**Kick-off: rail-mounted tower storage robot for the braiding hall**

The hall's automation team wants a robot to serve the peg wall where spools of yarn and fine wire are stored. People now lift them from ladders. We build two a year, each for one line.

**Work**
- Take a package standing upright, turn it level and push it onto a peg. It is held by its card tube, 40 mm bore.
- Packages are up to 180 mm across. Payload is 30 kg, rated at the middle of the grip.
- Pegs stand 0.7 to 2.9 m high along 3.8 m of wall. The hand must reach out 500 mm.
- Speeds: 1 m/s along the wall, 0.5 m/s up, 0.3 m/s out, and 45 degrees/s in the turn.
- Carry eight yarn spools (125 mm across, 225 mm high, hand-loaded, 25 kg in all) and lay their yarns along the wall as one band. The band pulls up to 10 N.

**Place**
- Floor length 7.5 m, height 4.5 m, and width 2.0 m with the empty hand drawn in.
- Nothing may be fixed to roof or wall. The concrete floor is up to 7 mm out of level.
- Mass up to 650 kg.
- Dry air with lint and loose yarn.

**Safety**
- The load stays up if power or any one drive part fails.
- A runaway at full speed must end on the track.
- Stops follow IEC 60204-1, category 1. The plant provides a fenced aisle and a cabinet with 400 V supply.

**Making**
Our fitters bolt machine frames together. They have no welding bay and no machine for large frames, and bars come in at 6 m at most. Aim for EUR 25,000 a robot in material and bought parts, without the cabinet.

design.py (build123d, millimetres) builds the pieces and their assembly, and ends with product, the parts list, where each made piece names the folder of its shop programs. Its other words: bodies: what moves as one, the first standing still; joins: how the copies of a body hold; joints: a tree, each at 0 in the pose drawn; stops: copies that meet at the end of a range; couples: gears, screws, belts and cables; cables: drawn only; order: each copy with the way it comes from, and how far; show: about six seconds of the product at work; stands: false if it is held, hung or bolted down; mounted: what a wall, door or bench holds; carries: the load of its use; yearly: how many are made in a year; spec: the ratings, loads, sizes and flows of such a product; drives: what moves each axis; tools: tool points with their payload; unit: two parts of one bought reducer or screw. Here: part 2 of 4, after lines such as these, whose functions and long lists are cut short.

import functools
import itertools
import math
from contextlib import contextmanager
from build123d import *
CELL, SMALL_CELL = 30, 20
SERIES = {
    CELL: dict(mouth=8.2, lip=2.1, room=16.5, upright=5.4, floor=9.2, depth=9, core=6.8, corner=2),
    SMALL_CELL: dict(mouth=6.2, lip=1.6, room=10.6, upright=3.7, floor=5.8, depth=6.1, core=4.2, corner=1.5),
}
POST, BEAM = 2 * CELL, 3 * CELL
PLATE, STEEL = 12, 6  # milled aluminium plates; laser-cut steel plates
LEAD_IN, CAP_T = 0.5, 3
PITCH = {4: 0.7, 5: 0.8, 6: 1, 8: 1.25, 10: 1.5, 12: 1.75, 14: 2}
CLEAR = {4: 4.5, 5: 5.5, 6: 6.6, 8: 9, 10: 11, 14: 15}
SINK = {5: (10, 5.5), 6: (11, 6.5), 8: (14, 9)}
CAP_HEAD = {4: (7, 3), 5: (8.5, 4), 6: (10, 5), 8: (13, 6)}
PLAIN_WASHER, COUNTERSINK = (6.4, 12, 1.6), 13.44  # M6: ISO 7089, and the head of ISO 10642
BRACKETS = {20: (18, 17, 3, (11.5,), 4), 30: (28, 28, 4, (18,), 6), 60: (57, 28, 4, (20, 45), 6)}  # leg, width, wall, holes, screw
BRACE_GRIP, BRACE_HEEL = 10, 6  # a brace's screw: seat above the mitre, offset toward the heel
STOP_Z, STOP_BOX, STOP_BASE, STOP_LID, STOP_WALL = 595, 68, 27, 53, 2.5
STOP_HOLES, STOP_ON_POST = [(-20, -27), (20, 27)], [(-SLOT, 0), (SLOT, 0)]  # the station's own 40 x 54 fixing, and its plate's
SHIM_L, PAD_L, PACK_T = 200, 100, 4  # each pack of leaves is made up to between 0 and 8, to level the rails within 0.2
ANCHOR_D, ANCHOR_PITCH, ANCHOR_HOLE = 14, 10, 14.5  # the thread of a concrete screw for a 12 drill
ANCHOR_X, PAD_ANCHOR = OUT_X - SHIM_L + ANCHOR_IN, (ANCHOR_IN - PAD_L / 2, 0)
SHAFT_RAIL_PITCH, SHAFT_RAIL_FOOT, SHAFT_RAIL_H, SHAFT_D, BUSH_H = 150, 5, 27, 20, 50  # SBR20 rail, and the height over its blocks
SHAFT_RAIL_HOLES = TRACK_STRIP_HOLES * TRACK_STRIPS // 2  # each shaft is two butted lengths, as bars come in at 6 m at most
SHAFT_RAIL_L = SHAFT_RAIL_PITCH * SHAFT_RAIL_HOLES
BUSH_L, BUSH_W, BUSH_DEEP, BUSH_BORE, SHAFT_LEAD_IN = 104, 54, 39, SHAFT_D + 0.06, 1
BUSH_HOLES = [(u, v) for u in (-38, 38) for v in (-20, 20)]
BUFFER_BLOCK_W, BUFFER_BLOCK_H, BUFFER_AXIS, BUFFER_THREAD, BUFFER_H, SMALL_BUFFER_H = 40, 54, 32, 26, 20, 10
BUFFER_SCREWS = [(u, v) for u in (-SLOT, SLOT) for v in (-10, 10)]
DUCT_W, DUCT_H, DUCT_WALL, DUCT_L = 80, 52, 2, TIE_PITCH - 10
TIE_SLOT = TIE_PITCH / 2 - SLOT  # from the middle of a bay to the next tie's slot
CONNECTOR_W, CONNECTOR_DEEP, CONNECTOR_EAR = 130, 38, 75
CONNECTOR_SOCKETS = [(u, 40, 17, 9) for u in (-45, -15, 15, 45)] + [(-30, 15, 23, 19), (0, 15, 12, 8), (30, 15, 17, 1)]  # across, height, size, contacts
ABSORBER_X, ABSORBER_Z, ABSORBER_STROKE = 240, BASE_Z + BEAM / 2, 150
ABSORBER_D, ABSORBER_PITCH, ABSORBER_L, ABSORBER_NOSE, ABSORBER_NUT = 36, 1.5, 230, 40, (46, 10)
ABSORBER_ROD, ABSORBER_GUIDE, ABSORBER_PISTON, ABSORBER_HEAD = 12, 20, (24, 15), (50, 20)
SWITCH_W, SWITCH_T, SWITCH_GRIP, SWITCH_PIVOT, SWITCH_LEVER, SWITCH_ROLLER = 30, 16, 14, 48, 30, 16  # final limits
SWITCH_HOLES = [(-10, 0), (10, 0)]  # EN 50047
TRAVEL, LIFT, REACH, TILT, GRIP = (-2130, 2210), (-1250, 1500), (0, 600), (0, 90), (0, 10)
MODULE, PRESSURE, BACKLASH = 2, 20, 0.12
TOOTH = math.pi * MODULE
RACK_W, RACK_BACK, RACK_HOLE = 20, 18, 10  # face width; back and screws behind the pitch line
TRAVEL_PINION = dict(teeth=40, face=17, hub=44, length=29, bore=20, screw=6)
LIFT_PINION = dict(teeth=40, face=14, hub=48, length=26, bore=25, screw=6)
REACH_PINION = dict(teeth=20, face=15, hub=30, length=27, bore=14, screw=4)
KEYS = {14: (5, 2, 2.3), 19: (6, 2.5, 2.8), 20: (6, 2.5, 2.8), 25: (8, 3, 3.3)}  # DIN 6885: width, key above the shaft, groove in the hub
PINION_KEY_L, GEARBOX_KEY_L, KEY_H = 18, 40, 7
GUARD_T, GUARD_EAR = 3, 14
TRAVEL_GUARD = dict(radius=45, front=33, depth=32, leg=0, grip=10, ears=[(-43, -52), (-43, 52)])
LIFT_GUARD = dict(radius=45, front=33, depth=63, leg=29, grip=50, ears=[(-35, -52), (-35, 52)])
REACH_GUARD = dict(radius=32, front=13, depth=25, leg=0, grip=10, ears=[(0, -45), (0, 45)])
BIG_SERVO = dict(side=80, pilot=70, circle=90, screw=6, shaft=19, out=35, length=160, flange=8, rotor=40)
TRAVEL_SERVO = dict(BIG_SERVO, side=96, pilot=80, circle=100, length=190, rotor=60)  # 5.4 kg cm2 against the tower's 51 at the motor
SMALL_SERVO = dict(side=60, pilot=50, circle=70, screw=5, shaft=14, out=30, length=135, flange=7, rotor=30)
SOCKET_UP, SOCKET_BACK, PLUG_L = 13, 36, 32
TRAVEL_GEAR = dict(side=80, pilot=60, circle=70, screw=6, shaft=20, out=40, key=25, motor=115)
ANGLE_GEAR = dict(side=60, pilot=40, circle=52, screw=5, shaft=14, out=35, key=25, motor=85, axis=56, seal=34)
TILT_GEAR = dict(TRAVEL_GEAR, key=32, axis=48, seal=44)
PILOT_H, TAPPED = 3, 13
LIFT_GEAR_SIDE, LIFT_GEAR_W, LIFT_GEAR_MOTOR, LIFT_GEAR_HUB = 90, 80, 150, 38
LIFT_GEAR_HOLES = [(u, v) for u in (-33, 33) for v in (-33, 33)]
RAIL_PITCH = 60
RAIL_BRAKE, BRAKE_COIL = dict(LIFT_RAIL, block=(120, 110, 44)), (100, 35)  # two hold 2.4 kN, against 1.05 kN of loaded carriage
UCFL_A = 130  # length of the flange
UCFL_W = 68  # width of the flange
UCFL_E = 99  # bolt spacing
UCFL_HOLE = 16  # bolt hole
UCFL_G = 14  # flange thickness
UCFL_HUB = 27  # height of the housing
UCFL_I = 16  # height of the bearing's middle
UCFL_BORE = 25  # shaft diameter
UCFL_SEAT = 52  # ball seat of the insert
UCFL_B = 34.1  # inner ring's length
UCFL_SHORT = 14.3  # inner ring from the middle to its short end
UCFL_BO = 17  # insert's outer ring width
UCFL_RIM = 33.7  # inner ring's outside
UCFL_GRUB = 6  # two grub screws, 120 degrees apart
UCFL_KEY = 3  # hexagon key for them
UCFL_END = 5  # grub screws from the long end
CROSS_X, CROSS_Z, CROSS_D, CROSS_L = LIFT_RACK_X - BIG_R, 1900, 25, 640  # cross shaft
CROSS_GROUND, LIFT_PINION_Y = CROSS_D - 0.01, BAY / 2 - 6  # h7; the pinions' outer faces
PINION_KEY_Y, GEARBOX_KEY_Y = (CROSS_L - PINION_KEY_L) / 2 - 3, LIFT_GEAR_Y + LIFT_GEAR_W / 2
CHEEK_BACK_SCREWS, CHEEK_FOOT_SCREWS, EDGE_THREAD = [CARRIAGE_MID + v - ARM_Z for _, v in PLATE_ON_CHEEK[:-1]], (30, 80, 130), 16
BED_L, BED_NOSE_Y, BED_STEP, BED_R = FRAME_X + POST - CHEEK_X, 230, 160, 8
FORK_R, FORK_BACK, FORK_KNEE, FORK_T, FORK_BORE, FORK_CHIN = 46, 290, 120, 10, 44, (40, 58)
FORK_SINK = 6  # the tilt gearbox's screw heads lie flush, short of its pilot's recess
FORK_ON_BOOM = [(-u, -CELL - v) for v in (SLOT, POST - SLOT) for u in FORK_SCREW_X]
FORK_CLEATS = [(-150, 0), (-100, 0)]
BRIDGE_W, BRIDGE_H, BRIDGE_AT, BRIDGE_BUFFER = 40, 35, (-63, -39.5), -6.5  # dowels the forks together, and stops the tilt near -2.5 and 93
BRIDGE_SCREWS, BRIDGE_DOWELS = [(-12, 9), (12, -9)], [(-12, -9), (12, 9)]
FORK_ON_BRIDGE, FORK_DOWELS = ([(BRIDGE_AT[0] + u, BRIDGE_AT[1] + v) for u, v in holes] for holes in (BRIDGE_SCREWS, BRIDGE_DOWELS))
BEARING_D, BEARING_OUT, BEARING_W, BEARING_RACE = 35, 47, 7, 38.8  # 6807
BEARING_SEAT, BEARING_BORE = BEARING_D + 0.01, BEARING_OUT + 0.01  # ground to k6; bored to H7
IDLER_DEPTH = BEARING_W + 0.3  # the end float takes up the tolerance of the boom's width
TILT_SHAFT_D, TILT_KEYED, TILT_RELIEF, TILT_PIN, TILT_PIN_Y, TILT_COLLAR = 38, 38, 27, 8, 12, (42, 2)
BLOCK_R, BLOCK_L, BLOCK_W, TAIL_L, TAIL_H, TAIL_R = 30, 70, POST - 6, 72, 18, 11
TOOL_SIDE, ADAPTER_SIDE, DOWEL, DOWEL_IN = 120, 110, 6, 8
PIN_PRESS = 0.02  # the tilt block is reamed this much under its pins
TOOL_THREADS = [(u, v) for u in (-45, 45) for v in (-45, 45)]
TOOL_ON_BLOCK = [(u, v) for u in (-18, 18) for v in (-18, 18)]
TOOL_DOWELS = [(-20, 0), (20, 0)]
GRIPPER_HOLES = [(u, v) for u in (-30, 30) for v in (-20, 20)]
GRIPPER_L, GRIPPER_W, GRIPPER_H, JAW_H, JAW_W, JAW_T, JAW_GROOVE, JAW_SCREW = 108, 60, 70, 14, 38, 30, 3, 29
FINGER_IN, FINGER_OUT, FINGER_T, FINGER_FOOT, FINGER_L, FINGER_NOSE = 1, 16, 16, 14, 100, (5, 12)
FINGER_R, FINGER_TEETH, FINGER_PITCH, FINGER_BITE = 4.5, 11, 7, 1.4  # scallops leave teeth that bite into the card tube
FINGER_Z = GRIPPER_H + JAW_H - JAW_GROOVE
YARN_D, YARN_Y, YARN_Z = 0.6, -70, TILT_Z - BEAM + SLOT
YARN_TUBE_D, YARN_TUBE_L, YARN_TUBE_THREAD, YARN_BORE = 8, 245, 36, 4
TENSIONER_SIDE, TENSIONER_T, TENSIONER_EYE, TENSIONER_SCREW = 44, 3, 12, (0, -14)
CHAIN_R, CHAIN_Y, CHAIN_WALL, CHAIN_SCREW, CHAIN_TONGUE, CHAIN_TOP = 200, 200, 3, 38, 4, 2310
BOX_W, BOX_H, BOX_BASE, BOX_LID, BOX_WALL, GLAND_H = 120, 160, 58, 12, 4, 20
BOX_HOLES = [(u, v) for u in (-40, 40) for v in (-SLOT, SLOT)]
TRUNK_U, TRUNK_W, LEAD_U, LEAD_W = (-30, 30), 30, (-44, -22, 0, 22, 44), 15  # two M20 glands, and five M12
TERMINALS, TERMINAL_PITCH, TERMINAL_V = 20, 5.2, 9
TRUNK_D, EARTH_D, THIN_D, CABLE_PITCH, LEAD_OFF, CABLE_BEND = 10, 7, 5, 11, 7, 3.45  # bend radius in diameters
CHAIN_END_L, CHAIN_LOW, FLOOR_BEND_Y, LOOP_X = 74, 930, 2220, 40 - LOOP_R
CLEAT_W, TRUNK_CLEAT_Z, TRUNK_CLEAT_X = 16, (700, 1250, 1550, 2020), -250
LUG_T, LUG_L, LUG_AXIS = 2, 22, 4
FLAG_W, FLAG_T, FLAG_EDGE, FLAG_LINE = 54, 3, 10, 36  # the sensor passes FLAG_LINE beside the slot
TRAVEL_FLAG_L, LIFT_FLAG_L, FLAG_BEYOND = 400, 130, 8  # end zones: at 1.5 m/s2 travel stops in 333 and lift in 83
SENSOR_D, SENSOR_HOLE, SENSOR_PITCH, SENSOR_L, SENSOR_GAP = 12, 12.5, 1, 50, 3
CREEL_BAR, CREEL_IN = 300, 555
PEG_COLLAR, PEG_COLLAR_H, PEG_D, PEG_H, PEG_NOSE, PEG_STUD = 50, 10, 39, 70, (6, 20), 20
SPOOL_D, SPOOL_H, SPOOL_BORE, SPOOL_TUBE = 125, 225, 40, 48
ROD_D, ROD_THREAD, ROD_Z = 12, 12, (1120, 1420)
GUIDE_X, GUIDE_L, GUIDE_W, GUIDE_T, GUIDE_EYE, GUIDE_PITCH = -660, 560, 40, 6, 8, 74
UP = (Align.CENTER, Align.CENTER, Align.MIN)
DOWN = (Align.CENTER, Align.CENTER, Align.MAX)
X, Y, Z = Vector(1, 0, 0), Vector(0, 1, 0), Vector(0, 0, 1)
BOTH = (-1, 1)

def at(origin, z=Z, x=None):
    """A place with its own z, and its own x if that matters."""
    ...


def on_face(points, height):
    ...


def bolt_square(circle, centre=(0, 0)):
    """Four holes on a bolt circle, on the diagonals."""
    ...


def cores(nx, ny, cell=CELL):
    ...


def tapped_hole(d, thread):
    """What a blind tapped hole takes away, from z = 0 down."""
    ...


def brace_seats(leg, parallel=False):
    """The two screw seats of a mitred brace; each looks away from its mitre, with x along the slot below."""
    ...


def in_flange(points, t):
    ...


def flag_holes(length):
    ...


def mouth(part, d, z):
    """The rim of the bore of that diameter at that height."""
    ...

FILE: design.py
def fork_blank():
    back, low = FORK_CHIN
    with BuildPart(mode=Mode.PRIVATE) as fork:
        with BuildSketch():
            with BuildLine():
                FilletPolyline((0, FORK_R), (-FORK_R, FORK_R), (-FORK_BACK, -CELL), (-FORK_BACK, -BEAM), (-FORK_KNEE, -BEAM),
                               (BEAM - low - FORK_KNEE, -low), (-back, -low), (low - FORK_R - back, -FORK_R), (0, -FORK_R), radius=BED_R)
                ThreePointArc((0, -FORK_R), (FORK_R, 0), (0, FORK_R))
            make_face()
        extrude(amount=FORK_T, dir=Z)
        with Locations(FORK_ON_BOOM + FORK_ON_BRIDGE):
            Hole(CLEAR[6] / 2)
        with Locations(FORK_DOWELS):
            Hole(DOWEL / 2)
    return fork.part


def make_drive_fork():
    blank = fork_blank()
    with BuildPart() as fork:
        add(blank)
        with Locations((0, 0, FORK_T)):  # the gearbox's pilot backs the bearing
            CounterBoreHole(BEARING_BORE / 2, TILT_GEAR["pilot"] / 2, PILOT_H)
        with Locations([at(p, -Z) for p in on_face(bolt_square(TILT_GEAR["circle"]), 0)]):
            CounterBoreHole(CLEAR[6] / 2, SINK[6][0] / 2, FORK_SINK)
        chamfer(mouth(fork, BEARING_BORE, 0) + mouth(fork, TILT_GEAR["pilot"], FORK_T), LEAD_IN)
    return fork.part


def make_idler_fork():
    blank = fork_blank()
    with BuildPart() as fork:
        add(blank)
        with Locations((0, 0, FORK_T)):
            CounterBoreHole(FORK_BORE / 2, BEARING_BORE / 2, IDLER_DEPTH)
        with Locations(FORK_CLEATS):
            Hole(3)  # M6
        chamfer(mouth(fork, BEARING_BORE, FORK_T), LEAD_IN)
    return fork.part


BRIDGE_BUFFERS = [at((0, BRIDGE_H / 2, 0), Y), at((BRIDGE_W / 2, BRIDGE_BUFFER, 0), X)]


def make_fork_bridge():
    thread, stud = tapped_hole(6, EDGE_THREAD), tapped_hole(6, TAPPED)
    with BuildPart() as bridge:
        Box(BRIDGE_W, BRIDGE_H, POST)
        for s in BOTH:
            with Locations([at(p, Z * s) for p in on_face(BRIDGE_SCREWS, s * CELL)]):
                add(thread, mode=Mode.SUBTRACT)
        with Locations(BRIDGE_DOWELS):
            Hole((DOWEL - PIN_PRESS) / 2)
        with Locations(BRIDGE_BUFFERS):
            add(stud, mode=Mode.SUBTRACT)
    return bridge.part


def make_tilt_block():
    thread = tapped_hole(6, EDGE_THREAD)
    with BuildPart() as block:
        with BuildSketch() as outline:
            Circle(BLOCK_R)
            Rectangle(BLOCK_L, 2 * BLOCK_R, align=(Align.MIN, Align.CENTER))
            Rectangle(TAIL_L, TAIL_H, align=(Align.MAX, Align.CENTER))  # meets the bridge's upper buffer
            fillet(outline.vertices().group_by(Axis.X)[1], TAIL_R)
        extrude(amount=BLOCK_W / 2, both=True)
        Hole(TILT_SHAFT_D / 2)
        chamfer(mouth(block, TILT_SHAFT_D, BLOCK_W / 2) + mouth(block, TILT_SHAFT_D, -BLOCK_W / 2), LEAD_IN)
        with Locations(at((0, BLOCK_R, TILT_PIN_Y), Y)):
            Hole((TILT_PIN - PIN_PRESS) / 2)
        with Locations([at((BLOCK_L, v, u), X) for u, v in TOOL_ON_BLOCK]):
            add(thread, mode=Mode.SUBTRACT)
        with Locations([at((BLOCK_L, v, u), X) for u, v in TOOL_DOWELS]):
            Hole((DOWEL - PIN_PRESS) / 2, DOWEL_IN + 2)
    return block.part


TOOL_CLEAT = at((-TOOL_SIDE / 2, 0, PLATE / 2), -X, -Y)


def make_tool_plate():
    thread = tapped_hole(6, EDGE_THREAD)
    with BuildPart() as plate:
        with BuildSketch():
            RectangleRounded(TOOL_SIDE, TOOL_SIDE, 8)
        extrude(amount=PLATE)
        with Locations(on_face(TOOL_ON_BLOCK, PLATE)):
            CounterBoreHole(CLEAR[6] / 2, SINK[6][0] / 2, SINK[6][1])
        with Locations(TOOL_THREADS):
            Hole(4)  # M8
        with Locations(TOOL_CLEAT):
            add(thread, mode=Mode.SUBTRACT)
        with Locations(TOOL_DOWELS):
            Hole(DOWEL / 2)
    return plate.part


def make_gripper_adapter():
    with BuildPart() as plate:
        with BuildSketch():
            RectangleRounded(ADAPTER_SIDE, ADAPTER_SIDE, 8)
        extrude(amount=PLATE)
        with Locations(on_face(GRIPPER_HOLES, PLATE)):
            CounterBoreHole(CLEAR[5] / 2, SINK[5][0] / 2, SINK[5][1])
        with Locations(TOOL_THREADS):
            Hole(CLEAR[8] / 2)
        with Locations(TOOL_DOWELS):
            Hole(DOWEL / 2)
    return plate.part


def make_finger():
    tip, (taper, nose) = FINGER_FOOT + FINGER_L, FINGER_NOSE
    with BuildPart() as finger:
        with BuildSketch() as outline:
            Polygon((FINGER_IN, 0), (JAW_W, 0), (JAW_W, FINGER_FOOT), (FINGER_OUT, FINGER_FOOT), (FINGER_OUT, tip - nose), (FINGER_OUT - taper, tip), (FINGER_IN, tip), align=None)
            fillet(outline.vertices().sort_by_distance((FINGER_OUT, FINGER_FOOT, 0))[0], FINGER_R)
            with Locations((FINGER_OUT + FINGER_R - FINGER_BITE, tip - nose - 1 - FINGER_TEETH * FINGER_PITCH / 2)), GridLocations(0, FINGER_PITCH, 1, FINGER_TEETH):
                Circle(FINGER_R, mode=Mode.SUBTRACT)
        extrude(amount=FINGER_T / 2, both=True)
        with Locations(at((JAW_SCREW, FINGER_FOOT, 0), Y)):
            Hole(CLEAR[8] / 2, FINGER_FOOT)
    return finger.part


# ---------------------------------------------------------------- printed pieces


def pinion_guard(radius, front, depth, leg, grip, ears):
    """A cup that stands on z = 0 with its floor up, and is open toward +x."""
    with BuildPart() as guard:
        with BuildSketch(Plane.XY.offset(leg)):
            Circle(radius + GUARD_T)
            Rectangle(front, 2 * (radius + GUARD_T), align=(Align.MIN, Align.CENTER))
        extrude(amount=depth + GUARD_T - leg)
        with BuildSketch(Plane.XY.offset(leg)):
            for u, v in ears:
                SlotCenterPoint((0.75 * u, 0.75 * v), (u, v), GUARD_EAR)
        extrude(amount=grip - leg)
        with Locations(ears):
            Cylinder(GUARD_EAR / 2, grip, align=UP)
            Hole(CLEAR[6] / 2)
        with BuildSketch():
            Circle(radius)
            Rectangle(radius, 2 * radius, align=(Align.MIN, Align.CENTER))
        extrude(amount=depth, mode=Mode.SUBTRACT)
        split(bisect_by=Plane.YZ.offset(front), keep=Keep.BOTTOM)
    return guard.part


def make_travel_guard():
    return pinion_guard(**TRAVEL_GUARD)


def make_lift_guard():
    return pinion_guard(**LIFT_GUARD)


def make_reach_guard():
    return pinion_guard(**REACH_GUARD)


# ---------------------------------------------------------------- turned pieces


def gear_outline(teeth):
    """An involute spur gear with a tooth on +x."""
    pitch, angle = MODULE * teeth / 2, math.radians(PRESSURE)
    base, tip, root = pitch * math.cos(angle), pitch + MODULE, pitch - 1.25 * MODULE
    start = max(base, root)
    radii = [start + (tip - start) * (k / 5) ** 1.5 for k in range(6)]

    def flank(r, side):
        roll = math.acos(min(base / r, 1))
        turn = side * ((TOOTH / 2 - BACKLASH) / (2 * pitch) + math.tan(angle) - angle - math.tan(roll) + roll)
        return r * math.cos(turn), r * math.sin(turn)

    with BuildSketch(mode=Mode.PRIVATE) as tooth:
        with BuildLine():
            for side in BOTH:
                Spline([flank(r, side) for r in radii])
                Line(flank(root - 1, side), flank(start, side))
            RadiusArc(flank(tip, -1), flank(tip, 1), -tip)
            Line(flank(root - 1, -1), flank(root - 1, 1))
        make_face()
    with BuildSketch(mode=Mode.PRIVATE) as gear:
        Circle(root)
        with PolarLocations(0, teeth):
            add(tooth.sketch)
    return gear.sketch


def keyway(d, length, hub=True):
    """The groove in a hub, or the key that stands in it, toward +x from z = 0 up."""
    width, key, groove = KEYS[d]
    return Solid.make_box(d / 2 + (groove if hub else key), width, length, Plane((0, -width / 2, 0)))


def pinion(teeth, face, hub, length, bore, screw):
    outline = gear_outline(teeth)
    with BuildPart() as gear:
        extrude(outline, amount=face, dir=Z)
        Cylinder(hub / 2, length, align=UP)
        Hole(bore / 2)
        chamfer(mouth(gear, bore, 0) + mouth(gear, bore, length) + mouth(gear, hub, length), LEAD_IN)
        add(keyway(bore, length), mode=Mode.SUBTRACT)
        with Locations(at((0, 0, (face + length) / 2), X)):  # set screw over the key
            Cylinder(screw / 2, hub, align=UP, mode=Mode.SUBTRACT)
    return gear.part


def make_travel_pinion():
    return pinion(**TRAVEL_PINION)


def make_lift_pinion():
    return pinion(**LIFT_PINION)


def make_reach_pinion():
    return pinion(**REACH_PINION)


KEY_FLOOR = CROSS_D / 2 + KEYS[CROSS_D][1] - KEY_H


def make_cross_shaft():
    with BuildPart() as shaft:
        Cylinder(CROSS_GROUND / 2, CROSS_L)
        chamfer(shaft.edges().filter_by(GeomType.CIRCLE), LEAD_IN)
        with BuildSketch(Plane.YZ.offset(KEY_FLOOR)):
            with Locations([(0, s * PINION_KEY_Y) for s in BOTH]):
                SlotOverall(PINION_KEY_L, KEYS[CROSS_D][0], rotation=90)
            with Locations((0, GEARBOX_KEY_Y)):
                SlotOverall(GEARBOX_KEY_L, KEYS[CROSS_D][0], rotation=90)
        extrude(amount=KEY_H, mode=Mode.SUBTRACT)
    return shaft.part


TILT_SHAFT_L, TILT_SHAFT_PLAY = POST + 2 * BEARING_W, 0.03


def make_tilt_shaft():
    bore = TILT_GEAR["shaft"]
    with BuildPart() as shaft:
        Cylinder((TILT_SHAFT_D - TILT_SHAFT_PLAY) / 2, POST)
        Cylinder(BEARING_SEAT / 2, TILT_SHAFT_L)
        with Locations((0, 0, BLOCK_W / 2)):  # the block stops on this collar, with the pin holes level
            Cylinder(TILT_COLLAR[0] / 2, TILT_COLLAR[1], align=UP)
        Hole(bore / 2)
        with Locations((0, 0, TILT_SHAFT_L / 2)):
            Hole(TILT_RELIEF / 2, TILT_SHAFT_L - TILT_KEYED)
        chamfer(mouth(shaft, BEARING_SEAT, TILT_SHAFT_L / 2) + mouth(shaft, BEARING_SEAT, -TILT_SHAFT_L / 2) + mouth(shaft, bore, -TILT_SHAFT_L / 2), LEAD_IN)
        with Locations((0, 0, -TILT_SHAFT_L / 2)):
            add(keyway(bore, TILT_KEYED), mode=Mode.SUBTRACT)
        with Locations(at((0, 0, TILT_PIN_Y), Y)):
            Hole(TILT_PIN / 2)
    return shaft.part


def stud_relief(d):
    """Diameter and width of the groove in which a turned thread runs out."""
    return round(d - 1.5 * PITCH[d], 1), 3


def studded_pin(outline, d, stud):
    """A turned pin: its outline (radius, z) from z = 0 up, and a threaded stud below."""
    neck, width = stud_relief(d)
    with BuildPart(mode=Mode.PRIVATE) as pin:
        with BuildSketch(Plane.XZ):
            Polygon((0, -stud), (d / 2 - 1, -stud), (d / 2, 1 - stud), (d / 2, -width), (neck / 2, -width), (neck / 2, 0), *outline, (0, outline[-1][1]), align=None)
        revolve(axis=Axis.Z)
    return pin.part


PEG_OUTLINE = [(PEG_COLLAR / 2, 0), (PEG_COLLAR / 2, PEG_COLLAR_H), (PEG_D / 2, PEG_COLLAR_H), (PEG_D / 2, PEG_H - PEG_NOSE[1]), (PEG_D / 2 - PEG_NOSE[0], PEG_H)]


def make_peg():
    return studded_pin(PEG_OUTLINE, 10, PEG_STUD)


def make_guide_rod():
    thread = tapped_hole(4, ROD_THREAD)
    with BuildPart() as rod:
        Cylinder(ROD_D / 2, CREEL_BAR, align=UP)
        with Locations(at((0, 0, 0), -Z), at((0, 0, CREEL_BAR))):
            add(thread, mode=Mode.SUBTRACT)
    return rod.part


# ---------------------------------------------------------------- bought fasteners and fittings


def make_cap_screw(d, length):
    head, key = CAP_HEAD[d]
    with BuildPart() as screw:
        Cylinder(d / 2, length, align=DOWN)
        Cylinder(head / 2, d, align=UP)
        with BuildSketch(Plane.XY.offset(d)):
            RegularPolygon(key / 2, 6, major_radius=False)
        extrude(amount=-0.55 * d, mode=Mode.SUBTRACT)
    return screw.part


def make_countersunk_screw(length):
    with BuildPart() as screw:
        Cylinder(3, length, align=DOWN)
        Cone(3, COUNTERSINK / 2, COUNTERSINK / 2 - 3, align=DOWN)
        with BuildSketch():
            RegularPolygon(2, 6, major_radius=False)
        extrude(amount=-2.5, mode=Mode.SUBTRACT)
    return screw.part


def make_set_screw(d, length):
    with BuildPart() as screw:
        Cylinder(d / 2, length, align=DOWN)
        with BuildSketch():
            RegularPolygon(d / 4, 6, major_radius=False)
        extrude(amount=-0.4 * length, mode=Mode.SUBTRACT)
    return screw.part


def make_hex_bolt(d, length, flats, head):
    with BuildPart() as bolt:
        with BuildSketch():
            RegularPolygon(flats / 2, 6, major_radius=False)
        extrude(amount=head)
        Cylinder(d / 2, length, align=DOWN)
    return bolt.part


def make_nut(d, flats, height):
    with BuildPart() as nut:
        with BuildSketch():
            RegularPolygon(flats / 2, 6, major_radius=False)
        extrude(amount=height)
        Hole(d / 2)
    return nut.part


def make_lock_nut(d, flats, height, over_insert):
    plain = make_nut(d, flats, height)
    with BuildPart() as nut:
        add(plain)
        with Locations((0, 0, height)):
            Cone(0.47 * flats, 0.4 * flats, over_insert - height, align=UP)
        Hole(d / 2)
    return nut.part


def make_ring(bore, outside, height):
    with BuildPart() as ring:
        Cylinder(outside / 2, height, align=UP)
        Hole(bore / 2)
    return ring.part


def make_dowel(d, length):
    with BuildPart() as pin:
        Cylinder(d / 2, length, align=UP)
        chamfer(pin.edges().filter_by(GeomType.CIRCLE), d / 10)
    return pin.part


def make_deck_screw():
    with BuildPart() as screw:
        with BuildSketch(Plane.XZ):
            Polygon((0, -19), (0.55, -19), (2.75, -14.6), (2.75, 0), (5.2, 0), (5.2, 2.6), (3.5, 4.5), (0, 4.5), align=None)
        revolve(axis=Axis.Z)
    return screw.part


def make_floor_anchor(grip):
    bolt = make_hex_bolt(ANCHOR_D, grip, 18, 11)  # drawn down to the floor only
    with BuildPart() as anchor:
        add(bolt)
        Cylinder(13, 2.5, align=UP)
    return anchor.part


def make_levelling_pack():
    with BuildPart() as pack:  # its leaves are drawn as one
        Box(PAD_L - 1, POST, PACK_T, align=UP)
        with BuildSketch():
            SlotCenterPoint((-PAD_L / 2, 0), PAD_ANCHOR, CLEAR[14])
        extrude(amount=PACK_T, mode=Mode.SUBTRACT)
    return pack.part


def make_key(length):
    with BuildPart() as key:
        with BuildSketch():
            SlotOverall(length, KEYS[CROSS_D][0])
        extrude(amount=KEY_H)
    return key.part


HAMMER = {CELL: (16, 7.8, 4.2, 1.8, 1.6), SMALL_CELL: (10, 5.8, 3.1, 1, 1.3)}  # length, width, thickness, bevel, neck


def make_hammer_nut(d, cell=CELL):
    length, width, thick, bevel, neck = HAMMER[cell]
    with BuildPart() as nut:
        with BuildSketch(Plane.XZ):
            Polygon((d / 2, -thick), (length / 2 - bevel, -thick), (length / 2, bevel - thick), (length / 2, 0), (width / 2 - 0.1, 0), (width / 2 - 0.1, neck), (d / 2, neck), align=None)
        revolve(axis=Axis.Z)
        Box(width, 2 * length, 2 * length, mode=Mode.INTERSECT)
    return nut.part


def make_bracket(size):
    """Die-cast corner bracket: its legs run along +x and +z, with a web at each side."""
    leg, width, wall, holes, screw = BRACKETS[size]
    with BuildPart() as bracket:
        with BuildSketch(Plane.XZ):
            Polygon((0, 0), (leg, 0), (leg, wall), (wall, leg), (0, leg), align=None)
        extrude(amount=width / 2, both=True)
        with Locations((wall, 0, wall)):
            Box(leg, width - 1.5 * wall, leg, align=(Align.MIN, Align.CENTER, Align.MIN), mode=Mode.SUBTRACT)
        with Locations([(u, 0) for u in holes] + in_flange([(0, u) for u in holes], wall)):
            Hole(CLEAR[screw] / 2)
    return bracket.part


def make_end_cap(nx, ny, cell=CELL):
    with BuildPart() as cap:
        with BuildSketch():
            RectangleRounded(nx * cell, ny * cell, SERIES[cell]["corner"])
        extrude(amount=CAP_T)
        with Locations(cores(nx, ny, cell)):  # the pins' crush ribs are drawn as a plain oversize
            Cylinder(SERIES[cell]["core"] / 2 + 0.04, 8, align=DOWN)
    return cap.part


def make_buffer(d, height, thread, stud):
    with BuildPart() as buffer:
        Cone(d / 2, 0.45 * d, height, align=UP)
        Cylinder(thread / 2, stud, align=DOWN)
    return buffer.part


def make_shock_absorber():
    with BuildPart() as tube:
        Cylinder(ABSORBER_D / 2, ABSORBER_L, align=DOWN)
        chamfer(tube.edges().filter_by(GeomType.CIRCLE), ABSORBER_PITCH)
        Hole(ABSORBER_ROD / 2 + 0.05, ABSORBER_GUIDE)
        with Locations((0, 0, -ABSORBER_GUIDE)):
            Cylinder(ABSORBER_PISTON[0] / 2 + 0.05, ABSORBER_STROKE + ABSORBER_PISTON[1], align=DOWN, mode=Mode.SUBTRACT)
    return tube.part


def make_absorber_rod():
    with BuildPart() as rod:
        with Locations((0, 0, -ABSORBER_GUIDE)):
            Cylinder(ABSORBER_PISTON[0] / 2, ABSORBER_PISTON[1], align=DOWN)
            Cylinder(ABSORBER_ROD / 2, ABSORBER_GUIDE + ABSORBER_STROKE, align=UP)
        with Locations((0, 0, ABSORBER_STROKE)):
            Cylinder(ABSORBER_HEAD[0] / 2, ABSORBER_HEAD[1], align=UP)
        fillet(rod.edges().group_by(Axis.Z)[-1], 3)
    return rod.part


def make_yarn_eye():
    with BuildPart() as eye:
        Cylinder(GUIDE_EYE / 2 - 0.05, GUIDE_T, align=DOWN)
        Cylinder(GUIDE_EYE / 2 + 1.5, 1.5, align=UP)
        Hole(YARN_BORE / 2)
        fillet(mouth(eye, YARN_BORE, 1.5) + mouth(eye, YARN_BORE, -GUIDE_T), 1.2)
    return eye.part


def make_yarn_tube():
    with BuildPart() as tube:
        Cylinder(SENSOR_D / 2, YARN_TUBE_THREAD, align=UP)
        Cylinder(YARN_TUBE_D / 2, YARN_TUBE_L, align=UP)
        fillet(tube.edges().group_by(Axis.Z)[-1], 1.5)
        Hole(YARN_BORE / 2)
    return tube.part


def make_yarn_tensioner():
    with BuildPart() as tensioner:
        Box(TENSIONER_SIDE, TENSIONER_SIDE, TENSIONER_T, align=UP)
        with GridLocations(TENSIONER_SIDE - TENSIONER_T, 0, 2, 1):  # an eye at each end
            Box(TENSIONER_T, TENSIONER_EYE, 1.5 * TENSIONER_EYE, align=UP)
        with Locations(at((0, 0, TENSIONER_EYE), X)):
            Hole(YARN_BORE / 2)
        with Locations((0, 5)):  # post, two discs, and the spring under its thumb nut, drawn as one
            Cylinder(2.5, 2 * TENSIONER_EYE, align=UP)
            with Locations([(0, 0, TENSIONER_EYE + s) for s in BOTH]):
                Cylinder(11, 2 - YARN_D)
            with Locations((0, 0, TENSIONER_EYE + 1)):
                Cylinder(5, TENSIONER_EYE, align=UP)
        with Locations(TENSIONER_SCREW):
            Hole(CLEAR[4] / 2)
    return tensioner.part


def make_spool():
    with BuildPart() as spool:
        with BuildSketch(Plane.XZ) as half:
            Polygon((SPOOL_BORE / 2, 0), (SPOOL_TUBE / 2, 0), (SPOOL_TUBE / 2, 4), (SPOOL_D / 2, 4), (SPOOL_D / 2, SPOOL_H - 32),
                    (SPOOL_TUBE / 2, SPOOL_H - 6), (SPOOL_TUBE / 2, SPOOL_H), (SPOOL_BORE / 2, SPOOL_H), align=None)
            fillet(half.vertices().group_by(Axis.X)[-1], 10)
        revolve(axis=Axis.Z)
    return spool.part


# ---------------------------------------------------------------- bought guides, racks and bearings


def make_shaft_rail():
    with BuildPart() as rail:
        with BuildSketch(Plane.YZ):
            Rectangle(45, SHAFT_RAIL_FOOT, align=(Align.CENTER, Align.MIN))
            Polygon((-9.5, SHAFT_RAIL_FOOT), (9.5, SHAFT_RAIL_FOOT), (4, 18.5), (-4, 18.5), align=None)
        extrude(amount=SHAFT_RAIL_L / 2 - 2 * SHAFT_LEAD_IN, both=True)
        with Locations(at((0, 0, SHAFT_RAIL_H), X)):
            Cylinder(SHAFT_D / 2, SHAFT_RAIL_L)
        chamfer(rail.edges().group_by(Axis.X)[-1], SHAFT_LEAD_IN)  # the other end is ground square, and butts
        with GridLocations(SHAFT_RAIL_PITCH, CELL, SHAFT_RAIL_HOLES, 2):
            Hole(CLEAR[5] / 2, SHAFT_RAIL_FOOT)
    return rail.part


def make_bushing_block():
    with BuildPart() as block:
        with Locations((0, 0, BUSH_H)):
            Box(BUSH_L, BUSH_W, BUSH_DEEP, align=DOWN)
        with Locations(at((0, 0, SHAFT_RAIL_H), X, -Z)):
            Hole(BUSH_BORE / 2)
        chamfer(block.edges().filter_by(GeomType.CIRCLE), SHAFT_LEAD_IN)
        with BuildSketch(Plane.YZ):
            Polygon((-10.5, 10), (10.5, 10), (4.5, 20), (-4.5, 20), align=None)
        extrude(amount=BUSH_L, both=True, mode=Mode.SUBTRACT)
        with Locations(on_face(BUSH_HOLES, BUSH_H)):
            Hole(3, TAPPED)
    return block.part


def rail_section(rail, play):
    w, n, h = rail["w"] / 2 + play, rail["waist"] / 2 + play, rail["h"]
    half = [(w, -play), (w, 0.45 * h), (n, 0.58 * h), (n, 0.68 * h), (w, 0.8 * h), (w, 0.95 * h + play), (w - 0.05 * h, h + play)]
    return half + [(-u, v) for u, v in reversed(half)]


def make_profile_rail(rail):
    with BuildPart() as bar:
        with BuildSketch(Plane.YZ):
            Polygon(*rail_section(rail, 0), align=None)
        extrude(amount=rail["holes"] * RAIL_PITCH / 2, both=True)
        with Locations((0, 0, rail["h"])), GridLocations(RAIL_PITCH, 0, rail["holes"], 1):
            CounterBoreHole(rail["hole"] / 2, rail["head"] / 2, rail["sink"], rail["h"])
    return bar.part


def block_holes(rail):
    return [(a * rail["grid"][0] / 2, b * rail["grid"][1] / 2, rail["top"]) for a in BOTH for b in BOTH]


def make_rail_block(rail):
    (over_caps, steel, width), height = rail["block"], rail["top"] - rail["gap"]
    with BuildPart() as block:
        with Locations((0, 0, rail["gap"])):
            Box(steel, width, height, align=UP)
            Box(over_caps, width - 1, height - 1, align=UP)  # end caps and wipers
        with BuildSketch(Plane.YZ):
            Polygon(*rail_section(rail, 0.05), align=None)
        extrude(amount=over_caps, both=True, mode=Mode.SUBTRACT)
        with Locations(block_holes(rail)):
            Hole(rail["screw"] / 2, rail["deep"])
    return block.part


def make_rail_brake():
    jaws = make_rail_block(RAIL_BRAKE)
    with BuildPart() as brake:
        add(jaws)
        with Locations((0, -RAIL_BRAKE["block"][2] / 2, RAIL_BRAKE["gap"])):  # springs and release coil
            Box(*BRAKE_COIL, RAIL_BRAKE["top"] - RAIL_BRAKE["gap"] - 1, align=(Align.CENTER, Align.MAX, Align.MIN))
    return brake.part


def rack_holes(rack):
    return [((k + 0.5) * rack["teeth"] * TOOTH / rack["holes"], -RACK_HOLE) for k in range(rack["holes"])]


def make_rack(size):
    """Along +x from the middle of a gap; the pitch line is the x axis and the teeth point to +y."""
    teeth = size["teeth"]
    slope = math.tan(math.radians(PRESSURE))
    flank = [(TOOTH / 4 - h * slope, h) for h in (-1.25 * MODULE, MODULE)]
    tooth = flank + [(-u, v) for u, v in reversed(flank)]
    edge = [((k - 0.5) * TOOTH + u, v) for k in range(teeth, 0, -1) for u, v in tooth]
    with BuildPart() as rack:
        with BuildSketch():
            Polygon((0, -RACK_BACK), (teeth * TOOTH, -RACK_BACK), (teeth * TOOTH, flank[0][1]), *edge, (0, flank[0][1]), align=None)
        extrude(amount=RACK_W)
        with Locations(on_face(rack_holes(size), RACK_W)):
            CounterBoreHole(CLEAR[6] / 2, SINK[6][0] / 2, SINK[6][1])
    return rack.part


def make_ucfl_housing():
    with BuildPart() as housing:
        with BuildSketch():
            Circle(UCFL_W / 2)
            with Locations((-UCFL_E / 2, 0), (UCFL_E / 2, 0)):
                Circle((UCFL_A - UCFL_E) / 2)
            make_hull()
        extrude(amount=UCFL_G)
        fillet(housing.edges().group_by(Axis.Z)[-1], 1.5)
        with Locations((0, 0, UCFL_G)):
            Cone(UCFL_W / 2 - 2, 0.46 * UCFL_W, UCFL_HUB - UCFL_G, align=(Align.CENTER, Align.CENTER, Align.MIN))
        with Locations(Pos(0, 0, (UCFL_G + UCFL_HUB) / 2 + 1) * Rot(0, 0, -50) * Rot(0, 90, 0)):  # the grease nipple
            Cylinder(3.5, UCFL_W / 2 + 4, align=(Align.CENTER, Align.CENTER, Align.MIN))
            Cylinder(2.2, UCFL_W / 2 + 8, align=(Align.CENTER, Align.CENTER, Align.MIN))
        with Locations((0, 0, UCFL_I)):
            Sphere(UCFL_SEAT / 2 + 0.05, mode=Mode.SUBTRACT)  # the insert swivels in this seat
        with Locations((0, 0, UCFL_I / 2)):
            Box(UCFL_SEAT + 0.1, UCFL_BO + 0.6, UCFL_I, mode=Mode.SUBTRACT)  # the insert goes in here, turned on edge
        Cylinder(0.43 * UCFL_W, 0.7 * UCFL_G, mode=Mode.SUBTRACT)  # the back is hollow
        with Locations((-UCFL_E / 2, 0), (UCFL_E / 2, 0)):
            Cylinder(UCFL_HOLE / 2, 3 * UCFL_G, mode=Mode.SUBTRACT)
    return housing.part


def make_ucfl_outer_ring():
    with BuildPart() as ring:
        Sphere(UCFL_SEAT / 2)
        Cylinder(UCFL_SEAT, UCFL_BO, mode=Mode.INTERSECT)
        Cylinder(UCFL_RIM / 2 + 0.05, UCFL_BO, mode=Mode.SUBTRACT)
        with Locations((0, 0, -UCFL_BO / 2), (0, 0, UCFL_BO / 2)):
            Cylinder(0.2 * UCFL_RIM + 0.3 * UCFL_SEAT, 2.4, mode=Mode.SUBTRACT)  # the seals lie a little deep
    return Pos(0, 0, UCFL_I) * ring.part


def make_ucfl_inner_ring():
    with BuildPart() as ring:
        Cylinder(UCFL_RIM / 2, UCFL_B, align=(Align.CENTER, Align.CENTER, Align.MIN))
        chamfer(ring.edges().filter_by(GeomType.CIRCLE), 0.6)
        Cylinder(UCFL_BORE / 2, 3 * UCFL_B, mode=Mode.SUBTRACT)
        for turn in (-100, 20):
            side = Pos(0, 0, UCFL_B - UCFL_END) * Rot(0, 0, turn) * Pos(UCFL_RIM / 2, 0, 0) * Rot(0, 90, 0)
            with Locations(side):
                Cylinder(UCFL_GRUB / 2, 1.6, mode=Mode.SUBTRACT)  # a grub screw, just under the surface
            with BuildSketch(Plane(side)):
                RegularPolygon(UCFL_KEY / math.sqrt(3), 6)
            extrude(amount=-3, mode=Mode.SUBTRACT)
    return Pos(0, 0, UCFL_I - UCFL_SHORT) * ring.part


# ---------------------------------------------------------------- bought drives


def socket(servo):
    """Mouth of the one socket for power, brake and encoder; it looks to the motor's rear."""
    return servo["side"] / 2 + SOCKET_UP, 0, servo["length"] - SOCKET_BACK


def make_servo(servo):
    """Flange on z = 0, stator, brake and encoder above it."""
    side, length, flange = servo["side"], servo["length"], servo["flange"]
    with BuildPart() as case:
        with BuildSketch():
            RectangleRounded(side, side, 5)
        extrude(amount=flange)
        with BuildSketch(Plane.XY.offset(flange)):
            Rectangle(side, side)
            with GridLocations(side, side, 2, 2):  # room for the flange screws
                RectangleRounded(0.4 * side, 0.4 * side, 6, mode=Mode.SUBTRACT)
        extrude(amount=length - flange - 25)
        with Locations((0, 0, length)):  # encoder cap
            Cylinder(0.42 * side, 25, align=DOWN)
        fillet(case.edges().group_by(Axis.Z)[-1], 3)
        Cylinder(servo["pilot"] / 2 - 0.02, PILOT_H, align=DOWN)
        with Locations(socket(servo)):
            Cylinder(8.5, 8, align=UP)
            Box(20, 20, 18, align=DOWN)
            with Locations((-12, 0, 0)):
                Box(10, 9, 18, align=DOWN)
        with Locations(bolt_square(servo["circle"])):
            Hole(CLEAR[servo["screw"]] / 2, flange)
        Cylinder(servo["shaft"] / 2 + 0.05, 2 * (length - 10), mode=Mode.SUBTRACT)
        with Locations((0, 0, 19.9)):
            Cylinder(servo["rotor"] / 2 + 0.5, 0.6 * side + 0.2, align=UP, mode=Mode.SUBTRACT)
    return case.part


def make_rotor(servo):
    d, out = servo["shaft"], servo["out"]
    with BuildPart() as rotor:
        with Locations((0, 0, -out)):
            Cylinder(d / 2, out + servo["length"] - 11, align=UP)
            add(keyway(d, out - 10, hub=False))
        with Locations((0, 0, 20)):  # magnets
            Cylinder(servo["rotor"] / 2, 0.6 * servo["side"], align=UP)
    return rotor.part

def gear_input(servo, reach, play=0):
    """A gearbox's keyed input hub and sun shaft, from the motor's face down."""
    with BuildPart(mode=Mode.PRIVATE) as hub:
        with Locations((0, 0, play - 6)):
            Cylinder(servo["shaft"] / 2 + 7 + play, servo["out"] + 2 * play, align=DOWN)
            Cylinder(6 + play, reach - 6 + 2 * play, align=DOWN)
    return hub.part


def make_gearbox_input(servo, reach):
    blank = gear_input(servo, reach)
    with BuildPart() as hub:
        add(blank)
        with Locations((0, 0, -servo["out"] - 1)):
            Cylinder(servo["shaft"] / 2, servo["out"], align=UP, mode=Mode.SUBTRACT)
            add(keyway(servo["shaft"], servo["out"]), mode=Mode.SUBTRACT)
    return hub.part


def motor_seat(servo, reach):
    """What a gearbox housing leaves free for its motor's pilot, screws and shaft, and for its own input."""
    room = gear_input(servo, reach, 0.05)
    with BuildPart(mode=Mode.PRIVATE) as seat:
        add(room)
        Cylinder(servo["pilot"] / 2, PILOT_H + 0.5, align=DOWN)
        Cylinder(servo["shaft"] / 2 + 4, 8, align=DOWN)
        Cylinder(6.05, reach + 3, align=DOWN)
        with Locations(bolt_square(servo["circle"])):
            Cylinder(servo["screw"] / 2, TAPPED, align=DOWN)
    return seat.part


TRAVEL_MOTOR = at((0, 0, TRAVEL_GEAR["motor"]), Z, Y)
REACH_MOTOR, TILT_MOTOR = (at((gear["motor"], 0, gear["axis"]), X, -Y) for gear in (ANGLE_GEAR, TILT_GEAR))
LIFT_MOTOR = at((LIFT_GEAR_MOTOR, 0, LIFT_GEAR_W / 2), X, Z)
CARRIER_R, CARRIER_TOP, WHEEL_R = 18, 64, 28
TRAVEL_INPUT, LIFT_INPUT = TRAVEL_GEAR["motor"] - CARRIER_TOP - 0.1, LIFT_GEAR_MOTOR - WHEEL_R - 0.1
REACH_INPUT, TILT_INPUT = (gear["motor"] - CARRIER_R - 0.1 for gear in (ANGLE_GEAR, TILT_GEAR))


def gear_output(gear, play=0):
    """A gearbox's planet carrier with its shaft, which points down from the face at z = 0."""
    with BuildPart(mode=Mode.PRIVATE) as carrier:
        with Locations((0, 0, CARRIER_TOP + play)):
            Cylinder(CARRIER_R + play, CARRIER_TOP - 16 + 2 * play, align=DOWN)
            Cylinder(gear["shaft"] / 2 + play, CARRIER_TOP + gear["out"], align=DOWN)
    return carrier.part


def make_gearbox_output(gear):
    carrier = gear_output(gear)
    with BuildPart() as output:
        add(carrier)
        chamfer(output.edges().group_by(Axis.Z)[0], LEAD_IN)
        with Locations((0, 0, 2 - gear["out"])):
            add(keyway(gear["shaft"], gear["key"], hub=False))
    return output.part


def make_travel_gearbox():
    gear, side = TRAVEL_GEAR, TRAVEL_SERVO["side"]
    room, seat = gear_output(gear, 0.05), motor_seat(TRAVEL_SERVO, TRAVEL_INPUT)
    with BuildPart() as housing:
        Cylinder(gear["side"] / 2 - 0.5, gear["motor"], align=UP)
        with BuildSketch(Plane.XY.offset(gear["motor"])):
            RectangleRounded(side, side, 5)
        extrude(amount=-CELL)
        Cylinder(gear["pilot"] / 2 - 0.02, PILOT_H, align=DOWN)
        add(room, mode=Mode.SUBTRACT)
        with Locations(TRAVEL_MOTOR):
            add(seat, mode=Mode.SUBTRACT)
        with Locations(bolt_square(gear["circle"])):
            Cylinder(gear["screw"] / 2, TAPPED, align=UP, mode=Mode.SUBTRACT)
    return housing.part


def make_angle_gearbox(gear, motor, reach):
    room, seat, side = gear_output(gear, 0.05), motor_seat(SMALL_SERVO, reach), gear["side"]
    with BuildPart() as housing:
        Cylinder(side / 2 - 0.2, gear["axis"], align=UP)
        with BuildSketch(Plane(motor)):
            RectangleRounded(side, side, 5)
        extrude(amount=-gear["motor"] - side / 2)
        Cylinder(gear["pilot"] / 2 - 0.02, PILOT_H - 0.1, align=DOWN)
        with Locations((0, 0, 1 - PILOT_H)):  # the shaft seal lies deeper than the pilot's rim
            Cylinder(gear["seal"] / 2, 1, align=DOWN, mode=Mode.SUBTRACT)
        add(room, mode=Mode.SUBTRACT)
        with Locations(motor):
            add(seat, mode=Mode.SUBTRACT)
        with Locations(bolt_square(gear["circle"])):
            Cylinder(gear["screw"] / 2, TAPPED, align=UP, mode=Mode.SUBTRACT)
    return housing.part


def hollow_output(play=0):
    with BuildPart(mode=Mode.PRIVATE) as wheel:
        with Locations((0, 0, LIFT_GEAR_W / 2)):
            Cylinder(WHEEL_R + play, CELL + 2 * play)
            Cylinder(LIFT_GEAR_HUB / 2 + play, LIFT_GEAR_W + 4)
    return wheel.part


def make_lift_gearbox_output():
    wheel = hollow_output()
    with BuildPart() as output:
        add(wheel)
        Hole(CROSS_D / 2)
        with Locations((0, 0, -2)):
            add(keyway(CROSS_D, LIFT_GEAR_W + 4), mode=Mode.SUBTRACT)
    return output.part


def make_lift_gearbox():
    room, seat, side = hollow_output(0.05), motor_seat(BIG_SERVO, LIFT_INPUT), BIG_SERVO["side"]
    with BuildPart() as housing:
        with BuildSketch():
            RectangleRounded(LIFT_GEAR_SIDE, LIFT_GEAR_SIDE, 5)
        extrude(amount=LIFT_GEAR_W)
        with Locations(LIFT_MOTOR):  # planetary first stage
            Cylinder(side / 2 - 2, LIFT_GEAR_MOTOR - LIFT_GEAR_SIDE / 2, align=DOWN)
        with BuildSketch(Plane(LIFT_MOTOR)):
            RectangleRounded(side, side, 5)
        extrude(amount=-CELL)
        add(room, mode=Mode.SUBTRACT)
        with Locations(LIFT_MOTOR):
            add(seat, mode=Mode.SUBTRACT)
        with Locations(LIFT_GEAR_HOLES):
            Cylinder(3, TAPPED, align=UP, mode=Mode.SUBTRACT)
    return housing.part


def jaw_section(play):
    neck = JAW_T / 2 + play
    half = [(neck + 5, GRIPPER_H - 14 - play), (neck + 5, GRIPPER_H - 6 + play), (neck, GRIPPER_H - 6 + play), (neck, GRIPPER_H + JAW_H)]
    return half + [(-u, v) for u, v in reversed(half)]


GRIPPER_SOCKET = at((-GRIPPER_L / 2 - 4, 0, 40), -X)


def make_gripper():
    with BuildPart() as body:
        with BuildSketch():
            RectangleRounded(GRIPPER_L, GRIPPER_W, 4)
        extrude(amount=GRIPPER_H)
        with BuildSketch(Plane.YZ):
            Polygon(*jaw_section(0.05), align=None)
        extrude(amount=0.05 + JAW_W + GRIP[1], both=True, mode=Mode.SUBTRACT)
        with Locations(GRIPPER_HOLES):
            Cylinder(2.5, TAPPED, align=UP, mode=Mode.SUBTRACT)
        with Locations(GRIPPER_SOCKET):  # M12 x 1
            Cylinder(6, 16)
    return body.part


def make_jaw():
    with BuildPart() as jaw:
        with BuildSketch(Plane.YZ.offset(0.05)):
            Polygon(*jaw_section(0), align=None)
        extrude(amount=JAW_W)
        with Locations((JAW_SCREW, 0, FINGER_Z)):
            Box(2 * JAW_W, FINGER_T + 0.1, JAW_GROOVE, align=UP, mode=Mode.SUBTRACT)
            Hole(4, JAW_H)
    return jaw.part


# ---------------------------------------------------------------- bought electrics


def make_plug(d):
    with BuildPart() as plug:
        Cylinder(d / 2 + 2, 16, align=UP)
        Cone(d / 2 + 1.5, d / 2 - 1.5, PLUG_L, align=UP)
        Cylinder(d / 2, 8.5, align=UP, mode=Mode.SUBTRACT)
    return plug.part


def make_sensor():
    with BuildPart() as sensor:
        Cylinder(SENSOR_D / 2, SENSOR_L, align=UP)
        chamfer(sensor.edges().filter_by(GeomType.CIRCLE), LEAD_IN)
    return sensor.part


def make_terminal_box():
    with BuildPart() as box:
        with BuildSketch():
            RectangleRounded(BOX_W, BOX_H, 5)
        extrude(amount=BOX_BASE)
        with BuildSketch(Plane.XY.offset(BOX_WALL)):
            RectangleRounded(BOX_W - 2 * BOX_WALL, BOX_H - 2 * BOX_WALL, 3)
        extrude(amount=BOX_BASE, mode=Mode.SUBTRACT)
        with Locations((0, 0, BOX_WALL)), GridLocations(TERMINAL_PITCH, 0, TERMINALS, 1):  # 18 cores and two screens
            Box(TERMINAL_PITCH - 0.4, 2 * TERMINAL_V, 36, align=UP)
        with Locations(BOX_HOLES):
            Hole(CLEAR[6] / 2)
        # The glands' clamping inserts, and the blanks in the spare ones, are left out
        for side, places, w, gland, cable in ((1, TRUNK_U, TRUNK_W, 27, TRUNK_D + 1), (-1, LEAD_U, LEAD_W, 17, THIN_D + 1)):
            with Locations([at((u, side * (BOX_H / 2 + GLAND_H), w), Y * side) for u in places]):
                Cylinder(gland / 2, GLAND_H, align=DOWN)
                Cylinder(cable / 2, GLAND_H + BOX_WALL, align=DOWN, mode=Mode.SUBTRACT)
    return box.part


def make_terminal_box_lid():
    with BuildPart() as lid:
        with BuildSketch():
            RectangleRounded(BOX_W, BOX_H, 5)
        extrude(amount=BOX_LID)
        fillet(lid.edges().group_by(Axis.Z)[-1], 3)
        Box(BOX_W - 2 * BOX_WALL, BOX_H - 2 * BOX_WALL, BOX_LID - BOX_WALL, align=UP, mode=Mode.SUBTRACT)
        with Locations((0, 0, BOX_LID)), GridLocations(BOX_W - 18, BOX_H - 18, 2, 2):  # captive screws
            Hole(3.5, 1.5)
    return lid.part


def make_chain_end(width, height, screw, relief):
    """End bracket, strain relief and first link of an energy chain, which leaves toward +y."""
    with BuildPart() as end:
        with Locations((0, CHAIN_END_L - CELL)):
            Box(width + 2 * CHAIN_WALL, POST, height + 2 * CHAIN_WALL, align=UP)
        Box(width + 2, 28, relief, align=UP)
        with Locations((0, CHAIN_END_L - CELL, CHAIN_WALL)):
            Box(width, POST, height, align=UP, mode=Mode.SUBTRACT)
        with Locations((0, 0, CHAIN_WALL + height / 2)):
            Box(width - 4, 28, TRUNK_D + 0.2, mode=Mode.SUBTRACT)
        Box(2 * screw + 14, 28, CHAIN_TONGUE, align=UP)
        with GridLocations(2 * screw, 0, 2, 1):
            Hole(CLEAR[6] / 2)
    return end.part


def make_cleat(sizes, offsets, axis, height):
    """Holds cables of those sizes, which run along y, at those offsets from its screw."""
    with BuildPart() as cleat:  # two halves that close on the cables, drawn as one block
        with Locations((-CLEAT_W / 2, 0)):
            Box(CLEAT_W / 2 + offsets[-1] + sizes[-1] / 2 + 3, CLEAT_W, height, align=(Align.MIN, Align.CENTER, Align.MIN))
        for d, x in zip(sizes, offsets):
            with Locations(at((x, 0, axis), Y)):
                Hole(d / 2 + 0.05)
        Hole(CLEAR[6] / 2)
    return cleat.part


def make_earth_lug():
    with BuildPart() as lug:
        with BuildSketch():
            Circle(6)
            Rectangle(LUG_L - 1, 4, align=(Align.MIN, Align.CENTER))
        extrude(amount=LUG_T)
        with Locations(at((LUG_L, 0, LUG_AXIS), X)):
            Cylinder(LUG_AXIS - 0.2, 12, align=DOWN)
        Hole(CLEAR[6] / 2)
    return lug.part


def make_duct():
    with BuildPart() as duct:
        Box(DUCT_W, DUCT_L, DUCT_H, align=UP)
        with Locations((0, 0, DUCT_WALL)):
            Box(DUCT_W - 2 * DUCT_WALL, DUCT_L, DUCT_H, align=UP, mode=Mode.SUBTRACT)
        with GridLocations(POST, 2 * TIE_SLOT, 2, 2):
            Hole(CLEAR[6] / 2)
    return duct.part


def make_duct_lid():
    with BuildPart() as lid:
        Box(DUCT_W, DUCT_L, DUCT_WALL, align=UP)
        with GridLocations(DUCT_W - 3 * DUCT_WALL, 0, 2, 1):
            Box(DUCT_WALL, DUCT_L, 6, align=DOWN)
    return lid.part


def make_connector():
    with BuildPart() as housing:
        Box(2 * CONNECTOR_EAR + 16, CELL, CHAIN_TONGUE, align=UP)
        with BuildSketch():
            RectangleRounded(CONNECTOR_W, CONNECTOR_DEEP, 4)
        extrude(amount=DUCT_H + DUCT_WALL)
        for u, v, d, contacts in CONNECTOR_SOCKETS:  # four servos; control, final limits and earth
            with Locations(at((u, PLATE - CONNECTOR_DEEP / 2, v), -Y)):
                Cylinder(d / 2, PLATE, align=UP, mode=Mode.SUBTRACT)
                with Locations((0, d / 2)):  # key
                    Box(2, 2, PLATE, align=UP)
                Cylinder(0.5 if contacts > 1 else 3, 9, align=UP)
                for radius, count in ((0.3 * d, min(contacts - 1, 12)), (0.15 * d, contacts - 13)):
                    if count > 0:
                        with PolarLocations(radius, count):
                            Cylinder(0.5, 9, align=UP)
        with GridLocations(2 * CONNECTOR_EAR, 0, 2, 1):
            Hole(CLEAR[6] / 2)
    return housing.part


def make_limit_switch():
    with BuildPart() as switch:
        with BuildSketch():
            with Locations((0, 13)):
                RectangleRounded(SWITCH_W, 50, 2)
            with Locations((0, SWITCH_PIVOT - 1)):  # rotary head
                Rectangle(18, 22)
        extrude(amount=SWITCH_T)
        with Locations(on_face(SWITCH_HOLES, SWITCH_T)):
            CounterBoreHole(CLEAR[4] / 2, 4, SWITCH_T - SWITCH_GRIP)
        with Locations((0, SWITCH_PIVOT, 3.95)):
            Cylinder(3.05, SWITCH_T, align=UP, mode=Mode.SUBTRACT)
            Cylinder(5.05, 3.1, align=UP, mode=Mode.SUBTRACT)
    return switch.part


def make_limit_lever():
    with BuildPart() as lever:
        with BuildSketch(Plane.XY.offset(SWITCH_T + 0.5)):
            SlotCenterPoint((0, SWITCH_LEVER / 2), (0, 0), 10)
        extrude(amount=2)
        with Locations((0, 0, 4)):  # spindle and cam
            Cylinder(3, SWITCH_T - 2, align=UP)
            Cylinder(5, 3, align=UP)
        with Locations((0, SWITCH_LEVER, SWITCH_T + 2.5)):
            Cylinder(SWITCH_ROLLER / 2, 5, align=UP)
    return lever.part


def make_stop_station():
    with BuildPart() as base:
        with BuildSketch():
            RectangleRounded(STOP_BOX, STOP_BOX, 5)
        extrude(amount=STOP_BASE)
        with BuildSketch(Plane.XY.offset(STOP_WALL)):
            RectangleRounded(STOP_BOX - 2 * STOP_WALL, STOP_BOX - 2 * STOP_WALL, 3)
        extrude(amount=STOP_BASE, mode=Mode.SUBTRACT)
        with Locations(STOP_HOLES):
            Hole(CLEAR[4] / 2)
        with Locations(at((0, -STOP_BOX / 2 - GLAND_H, STOP_BASE / 2), -Y)):
            Cylinder(9, GLAND_H, align=DOWN)
            Cylinder(3.5, GLAND_H + STOP_WALL, align=DOWN, mode=Mode.SUBTRACT)
    return base.part


def make_stop_station_lid():
    with BuildPart() as lid:
        with BuildSketch(Plane.XY.offset(STOP_BASE)):
            RectangleRounded(STOP_BOX, STOP_BOX, 5)
        extrude(amount=STOP_LID - STOP_BASE)
        fillet(lid.edges().group_by(Axis.Z)[-1], 2)
        with BuildSketch(Plane.XY.offset(STOP_BASE)):
            RectangleRounded(STOP_BOX - 2 * STOP_WALL, STOP_BOX - 2 * STOP_WALL, 3)
        extrude(amount=STOP_LID - STOP_BASE - STOP_WALL, mode=Mode.SUBTRACT)
        with Locations((0, 0, STOP_LID - STOP_WALL)):  # two contact blocks
            Box(20, 36, 42, align=DOWN)
        with Locations((0, 0, STOP_LID)):
            Cylinder(14.75, 11, align=UP)
            Cylinder(9.1, 11, align=UP, mode=Mode.SUBTRACT)
            Cylinder(11, 7, align=UP, mode=Mode.SUBTRACT)
            with GridLocations(STOP_BOX - 13, STOP_BOX - 13, 2, 2):  # captive screws
                Hole(3, 1.5)
    return lid.part


def make_stop_button():
    with BuildPart() as button:
        with Locations((0, 0, STOP_LID + 20)):
            Cylinder(20, 19, align=UP)
        fillet(button.edges().group_by(Axis.Z)[-1], 9)
        with Locations((0, 0, STOP_LID + 5)):
            Cylinder(9, 16, align=UP)
            Cylinder(10.8, 2, align=UP)
    return button.part


# ---------------------------------------------------------------- where each copy goes, in the order of assembly

# Screws, set screws and studs are set with medium thread locker, except under nylon-insert nuts.
PLACES, BODIES, JOINS, ORDER = {}, {}, [], []
bench = {"body": None, "steps": ORDER, "detour": ()}


def body(name):
    """The copies that follow belong to this body."""
    bench["body"] = BODIES.setdefault(name, [])


def xyz(v):
    return [round(c, 4) + 0.0 for c in Vector(v)]


def way_of(place, own=Z):
    return (place * Pos(own)).position - place.position


def copy_of(piece, place):
    PLACES.setdefault(piece, []).append(place)
    bench["body"].append(f"{piece}-{len(PLACES[piece])}")
    return bench["body"][-1]


def step(names, way, travel=60, **words):
    """Seen from its place, a piece leaves along `way`, and then by the detour if there is one."""
    moves = {"path": [xyz(move) for move in (Vector(way) * travel, *bench["detour"])]} if bench["detour"] else {"from": xyz(way), "travel": travel}
    bench["steps"].append({"put": names, **moves, **words})


@contextmanager
def detour(*moves):
    bench["detour"] = moves
    yield
    bench["detour"] = ()


def put(piece, places, way=None, travel=60):
    """Copies of a piece; each comes from `way`, or else along its own z."""
    ways = {}
    for place in places if isinstance(places, list) else [places]:
        ways.setdefault(tuple(xyz(way_of(place) if way is None else way)), []).append(copy_of(piece, place))
    for direction, names in ways.items():
        step(names, direction, travel)
    return [name for names in ways.values() for name in names]


def put_unit(parts, way, travel=80):
    """The parts (piece, place, body) of one bought unit."""
    mine, names = bench["body"], []
    for piece, place, owner in parts:
        body(owner)
        names.append(copy_of(piece, place))
    bench["body"] = mine
    step(names, way, travel)
    return names


@contextmanager
def aside(group):
    """The steps inside are done on the bench."""
    bench["steps"] = []
    yield
    ORDER.append({"group": group, "steps": bench["steps"]})
    bench["steps"] = ORDER


def screws(size, seats, sunk=0):
    return put(f"Screw {size}", seats, travel=int(size.split("x")[1]) + sunk + 4)


def hammer_nuts(seats, grip, nut="Hammer nut M6", cell=CELL):
    """A nut in the slot under each seat: dropped in, and turned a quarter."""
    for seat in seats:
        place = seat * Pos(0, 0, -grip - SERIES[cell]["lip"])
        step([copy_of(nut, place)], way_of(seat), 12, turn={"at": xyz(place.position), "axis": xyz(way_of(seat)), "angle": 90})


def seats_of(place, points, height, slot=X, out=Z):
    """Screw seats on a placed piece; a seat's x runs along the slot under it."""
    return [place * at(p, out, slot) for p in on_face(points, height)]


def flange_seats(place, points, t, slot):
    return [place * at((t, y, z), X, slot) for y, z in points]


def bolt_on(piece, place, seats, grip, size="M6x12", way=None, travel=60, sunk=0):
    """Nuts into the slots, the piece over them, the screws in."""
    hammer_nuts(seats, grip)
    name = put(piece, place, way_of(seats[0]) if way is None else way, travel)[0]
    screws(size, seats, sunk)
    return name


def laid(origin, u, v, out, t):
    """A flat piece with its x along u and its y along v, on a face that looks toward `out`."""
    z = u.cross(v)
    return at(Vector(origin) + out * (t if z.dot(out) < 0 else 0), z, u)


def laid_seats(origin, u, v, out, t, points, slot):
    return [at(Vector(origin) + u * a + v * b + out * t, out, slot) for a, b in points]


def bracket(size, corner, u, v):
    """A corner bracket whose legs run along u and v, each on a slot."""
    leg, _, wall, holes, _ = BRACKETS[size]
    place = at(corner, v, u)
    seats = seats_of(place, [(h, 0) for h in holes], wall) + flange_seats(place, [(0, h) for h in holes], wall, Z)
    if size == SMALL_CELL:
        hammer_nuts(seats, wall, "Small hammer nut M4", SMALL_CELL)
        put("Bracket 20", place, (u + v).normalized(), 30)
        screws("M4x8", seats, leg)
    else:
        bolt_on(f"Bracket {size}", place, seats, wall, way=(u + v).normalized(), travel=30, sunk=leg)


def put_brace(piece, leg, corner, u, v, way):
    """A brace across the corner between two members that run along u and v."""
    place = at(Vector(corner) + (u + v) * (leg / 2), (u - v).normalized(), (u + v).normalized())
    bolt_on(piece, place, [place * seat for seat in brace_seats(leg)], BRACE_GRIP, "M6x16", way, 100, CELL)


def gusset(piece, origin, u, v, out, on_post, on_beam):
    seats = laid_seats(origin, u, v, out, STEEL, on_post, v) + laid_seats(origin, u, v, out, STEEL, on_beam, u)
    bolt_on(piece, laid(origin, u, v, out, STEEL), seats, STEEL)


def end_cap(piece, place, on):
    JOINS.append([put(piece, place, travel=20)[0], on, "press"])


def buffer_stop(origin, out, toward):
    place = at(origin, out, toward.cross(out))
    seats, name = seats_of(place, BUFFER_SCREWS, BUFFER_BLOCK_H, Y), f"buffer stop {len(PLACES.get('Buffer', [])) + 1}"
    with aside(name):
        put("Buffer block", place)
        buffer = put("Buffer", place * at((0, BUFFER_BLOCK_W / 2, BUFFER_AXIS), Y), travel=30)[0]
    hammer_nuts(seats, BUFFER_BLOCK_H)
    step([f"@{name}"], out)
    screws("M6x60", seats)
    return buffer


def put_flag(piece, length, last, toward, beside, out):
    """A flag that the sensor runs along on its way `toward` the buffer, which it meets at `last`."""
    face = (Vector(last) + toward * (FLAG_BEYOND - length / 2), toward, beside, out, FLAG_T)
    bolt_on(piece, laid(*face), laid_seats(*face, flag_holes(length), toward), FLAG_T, "M6x10", beside)


def sensor(tip, back, nut, wall):
    """An inductive sensor through a wall, between two nuts; the rear one stands so far behind the tip."""
    put("Sensor", at(tip, back))
    put("Sensor nut", at(Vector(tip) + back * nut, back), travel=SENSOR_L)
    put("Sensor nut", at(Vector(tip) + back * (nut - wall), -back), travel=nut)
    return Vector(tip) + back * SENSOR_L
